**Background**

We are a spectacle maker and want to add rimless shield sunglasses to our fashion range: one wrapped lens in front of both eyes, with folding temples. Adults will wear them all day in town and at the beach, and put them away in the case we already supply. We plan 50,000 pairs a year.

**Goals**

- Shade the eyes from the front and side. The lens should be at least 120 mm wide, measured straight across, and 35 mm high in front of each pupil. Its ends should reach at least 25 mm behind its foremost point.
- Weigh no more than 25 g.
- Hold on heads 145 to 155 mm wide, pressing with 0.5 to 1.5 N a side.
- Sit on the skin of noses about 10 mm wide at the bridge and 17 mm wide 10 mm lower, with sides that open about 18 degrees to the rear.
- The temples stay where they are put and move with less than 0.5 N at the tip.
- If a fixing slackens, a temple sags by no more than 2 degrees.
- An optician can replace a broken temple with hand tools.

**Constraints**

- Daily load: 1 N at each temple tip, outward while the pair is put on and worn, or up or down in handling.
- Folded, the pair fits a case measuring 160 x 65 x 50 mm inside.
- It meets EN ISO 12312-1 for general-use sunglasses. A struck lens must not splinter.
- It withstands sun, sweat and sun cream.
- A packed pair costs no more than 9 euros to make.
- Pairs are assembled by hand at benches, and no more than eight parts may need tooling of their own.

## Design

## What 1 N at a temple tip does

The ears set the length of the temples, so a small force at the tip becomes a large moment at the front. I place the tips 168 mm behind the foremost point of the lens and the lens fixings 27 mm behind it. An outward force of 1 N then bends each fixing with 1 × 141 = 141 N mm, and the middle of the lens with about 167 N mm. A force of 1 N up or down twists the temple about its fixing with 97 N mm and tips it on its seat with 103 N mm, because the fixing's axis is turned 45.3 degrees from straight ahead. These moments size most of the parts.

## How far to wrap the lens

A lens 120 mm wide that reaches 25 mm back needs a front radius of (60² + 25²) / (2 × 25) = 84.5 mm. A tighter curve adds unwanted optical power, so I go wider instead. At 134 mm across, a radius of 90 mm already reaches 30 mm back.

The lens holds about 11.9 cm³ of material. In mineral glass that is 30 g, more than the whole pair may weigh, and glass splinters. In polycarbonate it is 14 g.

With concentric faces, the wrap would give about 0.11 dioptre of cylinder at the middle. I strike the back at 87.9 mm radius from a centre 0.34 mm farther back. The lens then tapers from 2.4 mm over the nose to 2.3 mm at the fixings, and the error falls to about 0.09 dioptre.

The nose notch leaves a band 15.7 mm high. Its bending stress is 167 / (15.7 × 2.4² / 6) = 11 MPa, before any rise at the notch's crown. Polycarbonate bears roughly 14 MPa for good, and a band 1.9 mm thick would see 18 MPa.

## Fixing metal to a plastic sheet

Bonded end pieces would hide the joint, but they would load the hard coat in peel whenever the pair is worn, and a damaged end piece would cost the lens too. I bolt them on. Each end piece lies on the front of the lens, and its M1.4 stud passes through to a nut behind.

The end piece reaches 3.1 mm inboard of the stud. With its rounded tip, the lever is 2.9 mm and the pull on the stud is 141 / 2.9 = 49 N. A force up or down tips the bar over its edge, 1.75 mm from the stud's axis, and pulls with 103 / 1.75 = 59 N. Tightening the nut with 0.02 N m beyond the drag of its locking patch gives 20 / (0.2 × 1.4) = 71 N, so a freshly tightened bar doesn't tip over, with little to spare for creep in the plastics. A loss of 17% lets it tip, so the clamp left after creep has to be worked out, and the bar made taller if that is under 59 N.

A bare nut would press on the plastic with 25 MPa. A nylon shoulder washer with a 3.2 mm flange brings this to 71 / 5.5 = 13 MPa, and its sleeve keeps the thread off the hole. A steel washer takes the rubbing of the nut.

The edge of the stud hole sets the thickness of the lens here. At 1.8 mm it might see 15 to 19 MPa while worn. At 2.3 mm the higher figure falls to 19 × (1.8 / 2.3)² = 12 MPa, so the single small mount can stay.

The bar is 4 mm high and 1.6 mm thick. At the stud's socket it sees about 137 MPa, which rules out plastic. I choose 316 stainless steel, which also suits sweat.

## Keeping the temples level

A single stud lets the end piece turn. A second stud, with 2.5 mm of lens between the holes, would sit 4.3 mm away. Outboard, that breaks through the lens edge, which is 4.6 mm from the first stud. Inboard, it lengthens the bar in the wearer's view and adds four bought parts a side.

Instead, a flat-sided pin on the end piece enters a slit in the lens edge. The pin is 1.43 mm high and the slit 1.5 mm, so the pin cannot wedge the lens open. With the nut slack, the temple turns about half a degree either way. The slit's floor stays 2.5 mm from the stud hole.

## A hinge that stays where it is put

The end piece turns round the edge of the lens and ends in a two-barrel fork. A steel leaf on the temple puts one barrel between them. Opening stops when the square ends of leaf and end piece meet, about 2.65 mm outside the pivot. The stop force is 131 / 2.65 = 49 N.

A force up or down twists the leaf's web, with 131 / (0.26 × 2.9 × 1.15²) = 131 MPa of shear. Sintered 316 yields in shear at 170 / √3 = 98 MPa, and would bend slightly for good. The leaf is therefore of sintered 17-4 PH steel, which is far stronger.

Moulding the barrel in one with a plastic temple would save the leaf. But the web behind that barrel sees about 57 MPa, close to the yield of polycarbonate. A spring hinge would add parts and cost that the brief doesn't call for.

Friction holds the temple. The leaf's barrel enters with 0.05 mm of play, and the hinge screw closes the fork on it. The screw has 1.5 mm of thread in the lower barrel, or five pitches.

## Temples that are their own springs

The temples converge by 3 degrees a side, so their tips stand about 118 mm apart. The head spreads them, and the bending of temples and lens is the grip. At the ears they give about 13 mm per newton, and the stated heads spread them by 9 to 14 mm a side. Converging by 10 degrees, they would be spread by 20 to 25 mm and press with up to 1.9 N.

They are polycarbonate, 4.5 × 7 mm near the hinge and 3 × 5.8 mm at 68 mm behind it. There, 1 N at the tip gives 63 / 5.12 = 12 MPa. A daintier 3.1 mm of height would see 23 MPa. The ends drop behind the ears.

Each leaf has a 9.5 mm tang, bonded into the temple with epoxy. A cross screw tightens on the steel tang, so it squeezes no plastic. Its head sits in the temple wall as a peg and backs up the bond.

## Resting on the nose

The bare lens edge is only 2.4 mm wide on the skin. Pads on wire arms would need more fixings in the band that carries 167 N mm. I use a nylon saddle that straddles the notch and spreads wings behind it. Its legs snap over two 0.6 mm barbs in the lens, so it needs no fastener.

## Tooling for 50,000 pairs

The lens, saddle and temples are injection moulded. The lens is gated in the notch, where the saddle hides the mark, and hard coated. Its holes and slits are cut afterwards, so no weld line forms behind them.

The end pieces and leaves are small, intricate steel parts, and 100,000 of each kind are needed a year, so they are metal injection moulded. The fork is sawn and the threads are tapped later. The leaf is the same above and below its middle, so one tool serves both sides.

Studs, nuts, washers and screws are bought spectacle hardware, all M1.4. Screws and nuts carry a dry locking patch, since liquid lockers can craze polycarbonate.

## Order at the bench

Each stud is brazed into its end piece, and the two are plated together. The end piece goes onto the lens from the front, with its pin in the slit. The nylon washer, steel washer and nut follow from behind. The saddle is pushed up until it snaps. Each leaf is bonded and screwed into its temple, then meshed with the fork, and the hinge screw is driven from above and set for friction.

## Check against the brief

**Cover:** met. The lens is 134 mm wide and about 39 mm high at the pupils, and reaches 30 mm back, against 120, 35 and 25 mm.

**Mass:** to be weighed. As drawn, the pair is about 23.5 g.

**Grip:** to be tested. I estimate 0.7 to 1.1 N on the stated heads.

**Nose:** the opening matches, at about 10 mm and nearly 17 mm wide 10 mm lower, with wings splayed 18 degrees. Comfort is to be tested.

**Temple movement:** to be tested. I estimate 0.25 N at the tip, set with the hinge screw.

**Sag:** to be tested. The pin limits the turn about the stud to about half a degree, and the play in a slack hinge allows about one degree. But a nut that has backed well off also lets the end piece tip on its seat, so the locking patch has to hold it. The sag from this tipping must still be worked out, and the pin made a closer fit if it passes 2 degrees.

**Repair:** met. One hinge screw frees a temple with its leaf.

**Daily load:** to be tested, and the weakest point. The edge of the stud hole may see 12 MPa, the band over the notch 11 MPa and the slim part of the temples 12 MPa. All are below the roughly 14 MPa that polycarbonate bears for good, but not by much, and the band's figure leaves out the rise at the notch's crown. A rise of 14 / 11 = 1.3 times would use up the margin, and sun cream lowers the limit, above all at the uncoated edges of the holes. Before release, the rise must be worked out and the limit under sun cream tested, and the lens made thicker if the stress exceeds that limit. First samples need long wear on a wide head form, with sweat and sun cream. The end pieces also have little margin, at 137 MPa against roughly 170 MPa for sintered 316, and the twist in their forks isn't calculated yet. The 17-4 PH steel of the leaf resists sweat less well than 316, so the leaf needs a test in sweat as well as under load.

**Case:** met. Folded, the pair measures about 140 × 55 × 41 mm, and the case 160 × 65 × 50 mm inside.

**Standard and splintering:** to be tested, including the optical error of the lens.

**Sun, sweat and sun cream:** to be tested, including nickel release. Nickel can inflame the skin, so the gold plating lies on an acid gold strike instead of the usual nickel, and the nuts are bare stainless steel. The steels themselves hold some nickel, which is why the test stays.

**Cost:** not costed. Parts, plating, brazing and bench time must be priced against the 9 euros before tools are ordered. The shared leaf, the stock hardware, the plain friction hinge and the snap-on saddle serve it.

**Tooling:** met, with seven tooled parts of the eight allowed. Assembly by hand is still to be tried and timed.

One further point is open: a hard sideways knock bends a slim temple far aside, and a few newtons held at its tip would make it yield. The end piece starts to yield sooner, at 170 / 137 = 1.2 N, so its bar must be thicker unless you rule such knocks out.

design.py (build123d, millimetres) builds the pieces and their assembly, and ends with product, the parts list, where each made piece names the folder of its shop programs. Its other words: bodies: what moves as one, the first standing still; joins: how the copies of a body hold; joints: a tree, each at 0 in the pose drawn; holds_by: the pair that keeps a setting, or hand, or load; lifted: off the floor for this move; stops: copies that meet at the end of a range; order: each copy with the way it comes from, and how far; show: about six seconds of the product at work; yearly: how many are made in a year; spec: the ratings, loads, sizes and flows of such a product.

FILE: design.py
"""Rimless shield sunglasses: one wrapped lens, a nose saddle, and two bolted end pieces with folding temples."""

from functools import cache
from math import cos, radians, sin, tan

from build123d import *


# Lens: a cylinder about an upright axis; outlines are (x, z) of the right half, seen from the front
LENS_R = 90
LENS_T, MIDDLE_T = 2.3, 2.4  # at the studs and over the nose: the taper offsets the power and prism of the wrap
BROW = [(0, 41.3), (33, 39.4), (53, 35.3), (65.9, 30.4)]
FLANK = (67.3, 16)
CHEEK = [(66.3, 4.6), (55, 1.9), (42, 0.3), (30, 0), (18, 0.7), (8, 3)]
CORNER_R, HORN_R, LENS_BEVEL = 4.5, 4, 0.2
BARB_Z, BARB, BARB_LAND, BARB_PLAY = 5, 0.6, 0.5, 0.2  # each horn of the notch ends in a square ledge under the saddle's leg
HORN_A = 30  # slope of the horn, from upright

# Nose saddle: arches are (radius, height of the centre, flare of the legs)
SADDLE_ARCH = (7.3, 19.4, 14.5)
NOSE_ARCH = (4.7, 16, 18.5)
FOOT_Z, FOOT_W, FOOT_R = 3.1, 1.2, 0.6
ANKLE_Z, ANKLE_R = 5.5, 6
LIP_T, SADDLE_EDGE, SADDLE_DRAFT = 1, 0.35, 1.5
CHANNEL, LIP_PLAY = 1.1, 0.05  # depth over the edge of the lens, and room beside each lip
NOTCH_ARCH = (SADDLE_ARCH[0] - CHANNEL, *SADDLE_ARCH[1:])
LEG_SPRING = 0.7  # the legs are moulded so many degrees wider than the notch, and press on it
WING = [(4.1, 2), (6.5, 7), (7, 11), (4.1, 19), (3.4, 23), (3.3, 28)]  # (y, z) of the rear edge
WING_SPLAY = 18  # behind the lens the wings open to lie flat on the nose

# End piece: a crowned bar; angles run round the lens from its middle
MOUNT_Z = 21.4
BAR_H, BAR_T, CROWN, BAR_EDGE = 4, 1.6, 0.45, 0.25
TIP_A, STUD_A, BEND_A = 43.3, 45.3, 48.5
TIP_SLANT, TIP_EDGE = 12, 0.2
BEND_R, LEG_L, TOE_IN = 3.5, 4, 3
PIN_L, PIN_SLIT, PIN_R, PIN_LEAD = 2, 1.5, 0.5, 0.2  # flat-sided locking pin, which sets the temple's level, and the width of its slit in the lens
PIN_FLOOR, PIN_GAP, PIN_PLAY = 3.4, 0.05, 0.07  # the floor lies clear of the pin, and the flanks are a slip fit, so that it never wedges the lens
PIN_H = PIN_SLIT - PIN_PLAY
PIN_DEPTH = 1.7  # short of the back of the lens, and clear of the saw that slits the fork
PIN_X = PIN_FLOOR + PIN_GAP + PIN_L / 2
SOCKET_D, SOCKET_L = 1.42, 0.9  # braze seat, which holds the stud square

# Hinge: the screw pinches the end piece's two barrels on the leaf's one; the square ends of the two bars are the open stop
BARREL_R, BARREL_GAP, HEAD_SINK = 1.6, 0.25, 0.6
BARREL_H = 4.3  # the tapped barrel stands a little below the bar
LEAF_WEB_A, FORK_WEB_A = 30, 15  # slope of the web from barrel to bar; the fork's is slim, so that the screw can close it
KNUCKLE_H, KNUCKLE_LEAD, GRIND_STOCK = 1.15, 0.15, 0.1  # the leaf's barrel is ground, and chamfered to enter the fork
KNUCKLE_PLAY = 0.05  # over 0.03 once plated, until the screw is tightened
FORK_GAP = KNUCKLE_H + KNUCKLE_PLAY
LEG_X = BARREL_R + BARREL_GAP
SAW_D, SLIT_X, SLIT_Y = 10, LEG_X - 0.05, -1  # the fork's floor, and where it runs out in the saw's arc
LEAF_L, SHOULDER_T = 6, 2.6
TANG_X, TANG_T, TANG_H, TANG_L, TANG_DRAFT = 2.1, 2.2, 3, 9.5, 0.5
TANG_R, POCKET_L, BOND_LINE = 0.6, TANG_L + 0.4, 0.05  # the tang's corners, its socket in the temple, and the epoxy between them
CROSS_Y = 11.5  # temple screw, behind the pivot: it tightens on the tang, and its head is a peg in the temple's wall
FOLD, SECOND_FOLD = 97.8, 92.1  # a temple meets the lens; the other then lies on it

# Temple: oval sections (behind the pivot, outward, up, thickness, height)
TEMPLE = [
    (LEAF_L, TANG_X, 0, 4.3, 5.9),
    (20, 2.4, -0.2, 4.5, 7),
    (36, 3.1, -0.4, 3.9, 6.1),
    (52, 3.5, -0.9, 3.3, 5.9),
    (68, 3.5, -2.6, 3, 5.8),
    (83, 3, -6.5, 2.8, 5.6),
    (98, 2.1, -13.3, 2.8, 5),
    (111, 1.1, -20.7, 2.8, 4.6),
    (121, 0.3, -26.8, 2.8, 5.5),
    (127, -0.2, -30.9, 2.6, 5.2),
    (130, -0.4, -33.5, 1.9, 3.3),
    (131, -0.5, -34.6, 1.2, 1.7),
]
BUTT_R, TEMPLE_TIP_R = 0.5, 0.3

# Standard spectacle hardware, all M1.4 x 0.3; screws and nuts carry a dry locking patch
THREAD, PITCH, CLEAR = 1.4, 0.3, 1.5
HEAD_D, HEAD_H, HEAD_SEAT, SLOT_W, SLOT_H = 2, 0.8, 2.1, 0.35, 0.4
HINGE_SCREW_L, TEMPLE_SCREW_L, STUD_L, STUD_TIP_R = 3.5, 2, 5.5, 0.4
NUT_AF, NUT_H = 2.5, 1.2
WASHER_D, STEEL_T = 2.8, 0.2
FLANGE_D, SOFT_T, SLEEVE_D, SLEEVE_L = 3.2, 0.4, 1.8, 2  # the nylon washer's sleeve lines the hole in the lens, short of the stud's braze fillet

LEAN, SINK = 5, 0.42
POSE = Pos(0, 0, -SINK) * Rot(LEAN, 0, 0)
SIDES = RIGHT, LEFT = 1, -1
BASE = (Align.CENTER, Align.CENTER, Align.MIN)


def swing(radius, angle):
    """A move along an arc whose centre lies on +y."""
    return Pos(0, radius) * Rot(0, 0, angle) * Pos(0, -radius)


def mount(side):
    """The stud's place on the front of the lens; y points through the lens."""
    return Pos(0, 0, MOUNT_Z) * swing(LENS_R, side * STUD_A)


def pivot(side):
    """The hinge's place from the stud; y points along the open temple."""
    bend = swing(LENS_R, side * (BEND_A - STUD_A)) * swing(BEND_R, side * (90 + TOE_IN - BEND_A))
    return bend * Pos(side * LEG_L, LEG_X) * Rot(0, 0, -side * 90)


def leg(arch, z):
    """The point at height z on the right leg of an arch."""
    return (apex(arch).Y - z) * tan(radians(arch[2])), z


def apex(arch):
    """Where the legs of an arch would meet."""
    radius, centre, flare = arch
    return Vector(0, centre + radius / sin(radians(flare)))


def both(points):
    """Points of the right half, followed by their mirror images on the way back."""
    return [*points, *[(-x, z) for x, z in reversed(points) if x]]


def bar_section(thickness):
    """The crowned section of the metalwork, with its flat back on x = 0."""
    with BuildSketch() as section:
        with BuildLine():
            edge = thickness - CROWN
            Polyline((edge, BAR_H / 2), (0, BAR_H / 2), (0, -BAR_H / 2), (edge, -BAR_H / 2))
            ThreePointArc((edge, -BAR_H / 2), (thickness, 0), (edge, BAR_H / 2))
        make_face()
        fillet(section.vertices(), BAR_EDGE)
    return section.sketch


def barrel_outline(way, slope):
    """A barrel round the pivot, with the web that ties it to a bar running forward (-1) or rearward (1)."""
    root = LEG_X + 2 * BAR_EDGE
    shoulder = Vector(0, BARREL_R).rotate(Axis.Z, slope)
    with BuildSketch() as outline:
        Circle(BARREL_R)
        web = [(0, 0), (root, 0), (root, shoulder.Y + (root - shoulder.X) * tan(radians(slope))), (shoulder.X, shoulder.Y)]
        Polygon(*[(x, way * y) for x, y in web[::way]], align=None)
    return outline.sketch


def arch_outline(arch, z):
    """The room under an arch, down to height z."""
    with BuildSketch() as outline:
        Polygon(*both([leg(arch, z), (0, apex(arch).Y)]), align=None)
        fillet(outline.vertices().sort_by(Axis.Y)[-1], arch[0])
    return outline.sketch


def channel_floor():
    """The room within the floor of the saddle's channel, which ends square above the barbs."""
    arch = (*NOTCH_ARCH[:2], NOTCH_ARCH[2] + LEG_SPRING)
    with BuildPart() as room:
        with BuildSketch(Plane.XZ):
            add(arch_outline(arch, BARB_Z + BARB_PLAY))
        extrude(amount=20, both=True)
    return room.part


def drum(radius):
    """A solid cylinder about the axis of the lens."""
    return Pos(0, LENS_R) * Solid.make_cylinder(radius, 200, Plane.XY.offset(-100))


def back_drum():
    """The room behind the lens: a cylinder set back from the axis of the front."""
    offset = (MIDDLE_T - LENS_T) / (1 - cos(radians(STUD_A)))
    return Pos(0, offset) * drum(LENS_R - MIDDLE_T + offset)


def tang(length, gap=0):
    """The taper of the leaf's tang and of the temple's socket."""
    with BuildPart() as blade:
        with BuildSketch(Plane.XZ.offset(-LEAF_L)):
            with Locations((TANG_X, 0)):
                RectangleRounded(TANG_T + 2 * gap, TANG_H + 2 * gap, TANG_R + gap)
        extrude(amount=-length, taper=TANG_DRAFT)
    return blade.part


def tip_plane():
    """The slanted end of the right end piece; its normal points away from the metal."""
    return Plane(swing(LENS_R, TIP_A - STUD_A) * Rot(0, -90 - TIP_SLANT, 0))


def cross_seat():
    """The seat of the right temple's screw on the tang; z points out of the inner face."""
    return Pos(TANG_X - TANG_T / 2 + (CROSS_Y - LEAF_L) * tan(radians(TANG_DRAFT)), CROSS_Y) * Rot(0, -90, 0)


@cache
def make_lens(finished=True):
    with BuildPart() as block:
        with BuildSketch(Plane.XZ) as outline:
            with BuildLine():
                Spline(*both(BROW[::-1]))
                flank = ThreePointArc(BROW[-1], FLANK, CHEEK[0])
                cheek = Spline(*CHEEK)
                mirror([flank, cheek], Plane.YZ)
                Line(*both(CHEEK[-1:]))
            make_face()
            fillet([v for v in outline.vertices() if abs(v.X) > CHEEK[1][0]], CORNER_R)
        extrude(amount=-LENS_R / 2)
        add(drum(LENS_R), mode=Mode.INTERSECT)
    with BuildPart() as lens:
        thicken(block.faces().filter_by(GeomType.CYLINDER).sort_by(SortBy.AREA)[-1], -2 * LENS_T)
        add(back_drum(), mode=Mode.SUBTRACT)
        with BuildSketch(Plane.XZ):  # mouth of the notch, between the horns
            tip = leg(NOTCH_ARCH, BARB_Z)[0] - BARB
            Polygon(*both([(tip + (BARB_Z - BARB_LAND - z) * tan(radians(HORN_A)), z) for z in (0, BARB_Z + 2)]), align=None)
        extrude(amount=20, both=True, mode=Mode.SUBTRACT)
        horns = [e for e in lens.edges(Select.LAST) if e.length < 1.2 * LENS_T and e.center().Z < FOOT_Z]
        fillet(horns, HORN_R)
        front, back = lens.faces().sort_by(SortBy.AREA)[-2:]
        chamfer(front.edges() + back.edges(), LENS_BEVEL)
        with BuildSketch(Plane.XZ):  # square-edged seat of the saddle, and the lands of the barbs
            add(arch_outline(NOTCH_ARCH, BARB_Z))
            Rectangle(2 * tip, 2 * BARB_Z)
        extrude(amount=20, both=True, mode=Mode.SUBTRACT)
        if finished:
            for side in SIDES:  # stud hole and pin slit
                with BuildSketch(Plane(mount(side) * Rot(90, 0, 0))):
                    Circle(SLEEVE_D / 2)
                    with Locations((side * PIN_X, 0)):
                        RectangleRounded(PIN_L + 2 * PIN_GAP, PIN_SLIT, PIN_R)
                extrude(amount=2 * LENS_T, both=True, mode=Mode.SUBTRACT)
    return lens.part


@cache
def make_nose_saddle():
    foot = leg(SADDLE_ARCH, FOOT_Z)
    corners = [(0, apex(SADDLE_ARCH).Y), foot, (foot[0] - FOOT_W, FOOT_Z), leg(NOSE_ARCH, ANKLE_Z), (0, apex(NOSE_ARCH).Y)]
    radii = [SADDLE_ARCH[0], FOOT_R, FOOT_R, ANKLE_R, NOSE_ARCH[0]]
    with BuildPart() as saddle:
        with BuildSketch(Plane.XZ.offset(2 * LIP_T)) as outline:
            Polygon(*both(corners), align=None)
            for (x, z), radius in zip(corners, radii):
                fillet([v for v in outline.vertices() if abs(abs(v.X) - x) + abs(v.Y - z) < 0.01], radius)
        extrude(amount=-10, taper=SADDLE_DRAFT)
        add(drum(LENS_R + LIP_T), mode=Mode.INTERSECT)
        with BuildSketch(Plane.YZ.offset(-20)):
            with BuildLine():
                Spline(*WING)
                Polyline(WING[-1], (-2 * LIP_T, WING[-1][1]), (-2 * LIP_T, WING[0][1]), WING[0])
            make_face()
        extrude(amount=40, mode=Mode.INTERSECT)
        with BuildSketch(Plane.XZ.offset(-LENS_T)):  # pad faces
            add(arch_outline(NOSE_ARCH, 0))
        extrude(amount=-10, taper=-WING_SPLAY, mode=Mode.SUBTRACT)
        front, back = saddle.faces().filter_by(GeomType.CYLINDER)[0], saddle.faces().filter_by(GeomType.EXTRUSION)[0]
        fillet(front.edges() + back.edges(), SADDLE_EDGE)
        add(drum(LENS_R + LIP_PLAY) - drum(LENS_R - MIDDLE_T - LIP_PLAY) - channel_floor(), mode=Mode.SUBTRACT)  # channel for the lens
    return saddle.part


@cache
def make_right_end_piece(finished=True):
    hinge = pivot(RIGHT)
    with BuildPart() as end:
        with BuildLine() as path:
            start = TIP_A - 1  # overlong, for the slanted cut
            seat = CenterArc((0, LENS_R), LENS_R, start - STUD_A - 90, BEND_A - start)
            bend = JernArc(seat @ 1, seat % 1, BEND_R, 90 + TOE_IN - BEND_A)
            Line(bend @ 1, (hinge * Pos(LEG_X, 0)).position)
        sweep(Plane(seat @ 0, seat @ 0 - Vector(0, LENS_R), -(seat % 0)) * bar_section(BAR_T), path.wire())
        split(bisect_by=tip_plane(), keep=Keep.BOTTOM)
        fillet(end.faces().sort_by(Axis.X)[0].edges(), TIP_EDGE)
        with BuildSketch(Plane(hinge).offset(BAR_H / 2)):
            add(barrel_outline(-1, FORK_WEB_A))
        extrude(amount=-BARREL_H)
        with BuildSketch(Plane.XZ):  # locking pin
            with Locations((PIN_X, 0)):
                RectangleRounded(PIN_L, PIN_H, PIN_R)
        extrude(amount=-PIN_DEPTH)
        chamfer(end.edges(Select.LAST).group_by(Axis.Y)[-1], PIN_LEAD)
        with Locations(Plane.ZX):  # stud socket
            Cylinder(SOCKET_D / 2, 2 * SOCKET_L, mode=Mode.SUBTRACT)
        with Locations(hinge * Pos(0, 0, BAR_H / 2)):  # head seat, free top barrel, tapped lower barrel
            CounterBoreHole(CLEAR / 2, HEAD_SEAT / 2, HEAD_SINK, BAR_H / 2)
            if finished:
                Hole(THREAD / 2)
        if finished:
            with BuildSketch(Plane(hinge)):  # the slit that makes the fork
                with Locations((SLIT_X - SAW_D / 2, SLIT_Y + SAW_D / 2)):
                    SlotCenterToCenter(SAW_D, SAW_D, rotation=90)
            extrude(amount=FORK_GAP / 2, both=True, mode=Mode.SUBTRACT)
    return end.part


def make_left_end_piece(finished=True):
    return mirror(make_right_end_piece(finished), Plane.YZ)


@cache
def make_hinge_leaf(finished=True):
    with BuildPart() as leaf:
        for x, y, thickness in ((LEG_X, 0, BAR_T), (TANG_X - SHOULDER_T / 2, LEAF_L, SHOULDER_T)):
            with BuildSketch(Plane.XZ.offset(-y)):
                with Locations((x, 0)):
                    add(bar_section(thickness))
        loft()
        with BuildSketch():
            add(barrel_outline(1, LEAF_WEB_A))
        extrude(amount=KNUCKLE_H / 2, both=True)
        chamfer(leaf.edges().filter_by(GeomType.CIRCLE).filter_by(lambda e: abs(e.radius - BARREL_R) < 0.01), KNUCKLE_LEAD)
        add(tang(TANG_L))
        if finished:
            Hole(CLEAR / 2)
            with Locations(cross_seat()):
                Hole(THREAD / 2)
        else:
            Cylinder(BARREL_R - KNUCKLE_LEAD, KNUCKLE_H + 2 * GRIND_STOCK)
    return leaf.part


@cache
def make_right_temple():
    with BuildPart() as temple:
        for y, x, z, thickness, height in TEMPLE:
            with BuildSketch(Plane.XZ.offset(-y)):
                with Locations((x, z)):
                    Ellipse(thickness / 2, height / 2)
        loft()
        butt, tip = temple.faces().filter_by(GeomType.PLANE).sort_by(Axis.Y)
        fillet(butt.edges(), BUTT_R)
        fillet(tip.edges(), TEMPLE_TIP_R)
        add(tang(POCKET_L, BOND_LINE), mode=Mode.SUBTRACT)
        with Locations(cross_seat()):
            Cylinder(HEAD_SEAT / 2, TANG_T, align=BASE, mode=Mode.SUBTRACT)
    return temple.part


def make_left_temple():
    return mirror(make_right_temple(), Plane.YZ)


def make_screw(length):
    with BuildPart() as screw:
        Cylinder(HEAD_D / 2, HEAD_H, align=BASE)
        fillet(screw.edges().group_by(Axis.Z)[-1], HEAD_H * 0.35)
        with Locations((0, 0, HEAD_H)):
            Box(2 * HEAD_D, SLOT_W, 2 * SLOT_H, mode=Mode.SUBTRACT)
        Cylinder(THREAD / 2, length, align=(Align.CENTER, Align.CENTER, Align.MAX))
        chamfer(screw.edges().group_by(Axis.Z)[0], PITCH * 0.6)
    return screw.part


def make_stud():
    with BuildPart() as stud:
        Cylinder(THREAD / 2, STUD_L, align=BASE)
        fillet(stud.edges().group_by(Axis.Z)[-1], STUD_TIP_R)
    return stud.part


def make_nylon_washer():
    with BuildPart() as washer:
        Cylinder(FLANGE_D / 2, SOFT_T, align=BASE)
        Cylinder(SLEEVE_D / 2, SLEEVE_L, align=(Align.CENTER, Align.CENTER, Align.MAX))
        Hole(THREAD / 2)
    return washer.part


def make_steel_washer():
    with BuildPart() as washer:
        Cylinder(WASHER_D / 2, STEEL_T, align=BASE)
        Hole(CLEAR / 2)
    return washer.part


def make_nut():
    with BuildPart() as nut:
        with BuildSketch():
            RegularPolygon(NUT_AF / 2, 6, major_radius=False)
        extrude(amount=NUT_H)
        Hole(THREAD / 2)
    return nut.part


MOUNT = {side: POSE * mount(side) for side in SIDES}
HINGE = {side: MOUNT[side] * pivot(side) for side in SIDES}
LEAF = {RIGHT: HINGE[RIGHT], LEFT: HINGE[LEFT] * Rot(0, 180, 0)}


def on_stud(depth):
    """A place on each stud, so far behind the front of the lens."""
    return [MOUNT[side] * Pos(0, depth) * Rot(-90, 0, 0) for side in SIDES]


if __name__ == "__main__":
    assembly = Compound(children=[
        POSE * make_lens(),  # Lens-1
        POSE * make_nose_saddle(),  # Nose saddle-1
        MOUNT[RIGHT] * make_right_end_piece(),  # Right end piece-1
        MOUNT[LEFT] * make_left_end_piece(),  # Left end piece-1
        *[place * make_stud() for place in on_stud(-SOCKET_L)],  # Stud
        *[place * make_nylon_washer() for place in on_stud(LENS_T)],  # Nylon washer
        *[place * make_steel_washer() for place in on_stud(LENS_T + SOFT_T)],  # Steel washer
        *[place * make_nut() for place in on_stud(LENS_T + SOFT_T + STEEL_T)],  # Nut
        *[LEAF[side] * make_hinge_leaf() for side in SIDES],  # Hinge leaf
        *[HINGE[side] * Pos(0, 0, BAR_H / 2 - HEAD_SINK) * make_screw(HINGE_SCREW_L) for side in SIDES],  # Hinge screw
        HINGE[RIGHT] * make_right_temple(),  # Right temple-1
        HINGE[LEFT] * make_left_temple(),  # Left temple-1
        *[LEAF[side] * cross_seat() * make_screw(TEMPLE_SCREW_L) for side in SIDES],  # Temple screw
    ])


def way(place, direction):
    """A direction at a place, in the product's frame."""
    return (place * Pos(direction)).position - place.position


def thread(male, start, end):
    return {"male": male, "d": THREAD, "pitch": PITCH, "from": start, "to": end}


def bought_screw(length):
    return {"bought": f"spectacle screw M1.4 x {length}, head 2, slotted, stainless, with nylon patch", "material": "stainless steel 304",
            "finish": "stainless steel", "threads": [thread(True, [0, 0, 0], [0, 0, -length])]}


HANDS = [(RIGHT, "Right", 1), (LEFT, "Left", 2)]
SPREAD = 1  # rated newtons at each tip, which move it out about 45 mm; putting the pair on takes 0.7 N, and it grips with up to 1.1 N at the ear
GOLD = "gold"  # over an acid gold strike, with no nickel beneath
BLUE = "#7ba3c2 frosted plastic"  # translucent, so that the tang shows through

product = {
    "name": "Rimless shield sunglasses",
    "yearly": 50000,
    "pieces": {
        "Lens": {"folder": "lens", "material": "PC", "finish": "#7fa5cd clear plastic"},  # a dyed, UV-absorbing optical grade with a dipped hard coat
        "Nose saddle": {"folder": "nose_saddle", "material": "PA6", "finish": "black plastic"},  # each leg presses on the notch with 1.7 N, and takes 7 N to lift off its barb
        "Right end piece": {"folder": "right_end_piece", "material": "stainless steel 316", "finish": GOLD},
        "Left end piece": {"folder": "left_end_piece", "material": "stainless steel 316", "finish": GOLD},
        "Hinge leaf": {"folder": "hinge_leaf", "material": "stainless steel 17-4 PH", "finish": GOLD},
        "Right temple": {"folder": "right_temple", "material": "PC", "finish": BLUE},
        "Left temple": {"folder": "left_temple", "material": "PC", "finish": BLUE},
        "Stud": {"bought": "threaded stud M1.4 x 5.5 with one plain end and a round tip, stainless", "material": "stainless steel 304", "finish": GOLD,  # plated with its end piece
                 "threads": [thread(True, [0, 0, SOCKET_L], [0, 0, STUD_L])]},
        "Nylon washer": {"bought": "spectacle shoulder washer (top-hat bush) 1.4 x 1.8 x 2, flange 3.2 x 0.4, nylon", "material": "PA6", "finish": "white plastic"},
        "Steel washer": {"bought": "spectacle washer 1.5 x 2.8 x 0.2, stainless", "material": "stainless steel 304", "finish": "stainless steel"},
        "Nut": {"bought": "spectacle hexagon nut M1.4, 2.5 across flats, stainless, with dry locking patch", "material": "stainless steel 304", "finish": "stainless steel",
                "threads": [thread(False, [0, 0, 0], [0, 0, NUT_H])]},
        "Hinge screw": bought_screw(HINGE_SCREW_L),
        "Temple screw": bought_screw(TEMPLE_SCREW_L),
    },
    "bodies": {
        "front": ["Lens-1"],
        **{f"{hand} arm": [f"{hand} temple-1", f"Hinge leaf-{n}", f"Temple screw-{n}"] for _, hand, n in HANDS},
    },

    "joins": [
        ["Nose saddle-1", "Lens-1", "snap"],
        *[[f"Stud-{n}", f"{hand} end piece-1", "braze"] for _, hand, n in HANDS],  # silver, in a furnace, before plating
        *[[f"Hinge leaf-{n}", f"{hand} temple-1", "glue"] for _, hand, n in HANDS],  # clear epoxy
    ],
    "joints": [
        {"name": f"{hand} hinge", "type": "hinge", "on": "front", "moves": f"{hand} arm", "at": HINGE[side].position,
         "axis": way(HINGE[side], (0, 0, side)), "range": [0, FOLD], "lifted": True,
         "holds_by": [f"{hand} end piece-1", f"Hinge leaf-{n}"]} for side, hand, n in HANDS
    ],
    "stops": [stop for _, hand, n in HANDS for stop in (
        {"joint": f"{hand} hinge", "at": 0, "between": [f"Hinge leaf-{n}", f"{hand} end piece-1"]},
        {"joint": f"{hand} hinge", "at": FOLD, "between": [f"{hand} temple-1", "Lens-1"]},  # the temple folded second stops on the first
    )],

    "order": [
        {"put": ["Lens-1"]},
        *[step for side, hand, n in HANDS for step in (
            {"group": f"{hand} mount", "steps": [
                {"put": [f"{hand} end piece-1"]},
                {"put": [f"Stud-{n}"], "from": way(MOUNT[side], (0, 1, 0)), "travel": 10}]},
            {"put": [f"@{hand} mount"], "from": way(MOUNT[side], (0, -1, 0)), "travel": 15},
            *[{"put": [f"{piece}-{n}"], "from": way(MOUNT[side], (0, 1, 0)), "travel": 10} for piece in ("Nylon washer", "Steel washer", "Nut")],
        )],
        {"put": ["Nose saddle-1"], "from": way(POSE, (0, 0, -1)), "travel": 30},
        *[step for side, hand, n in HANDS for step in (
            {"group": f"{hand} side", "steps": [
                {"put": [f"{hand} temple-1"]},
                {"put": [f"Hinge leaf-{n}"], "from": way(HINGE[side], (0, -1, 0)), "travel": 15},
                {"put": [f"Temple screw-{n}"], "from": way(HINGE[side], (-side, 0, 0)), "travel": 8}]},
            {"put": [f"@{hand} side"], "from": way(HINGE[side], (0, 1, 0)), "travel": 10},
            {"put": [f"Hinge screw-{n}"], "from": way(HINGE[side], (0, 0, 1)), "travel": 20},
        )],
    ],
    "spec": {
        "size": [140.2, None, 40.9],
        "grams": 23.5,
        "loads": [{"joint": f"{hand} hinge", "newtons": SPREAD} for _, hand, _ in HANDS],
    },
    "show": [
        {"move": {"Left hinge": FOLD}, "seconds": 1.5},
        {"move": {"Right hinge": SECOND_FOLD}, "seconds": 1.5},
        {"move": {"Right hinge": 0}, "seconds": 1.5},
        {"move": {"Left hinge": 0}, "seconds": 1.5},
    ],
}
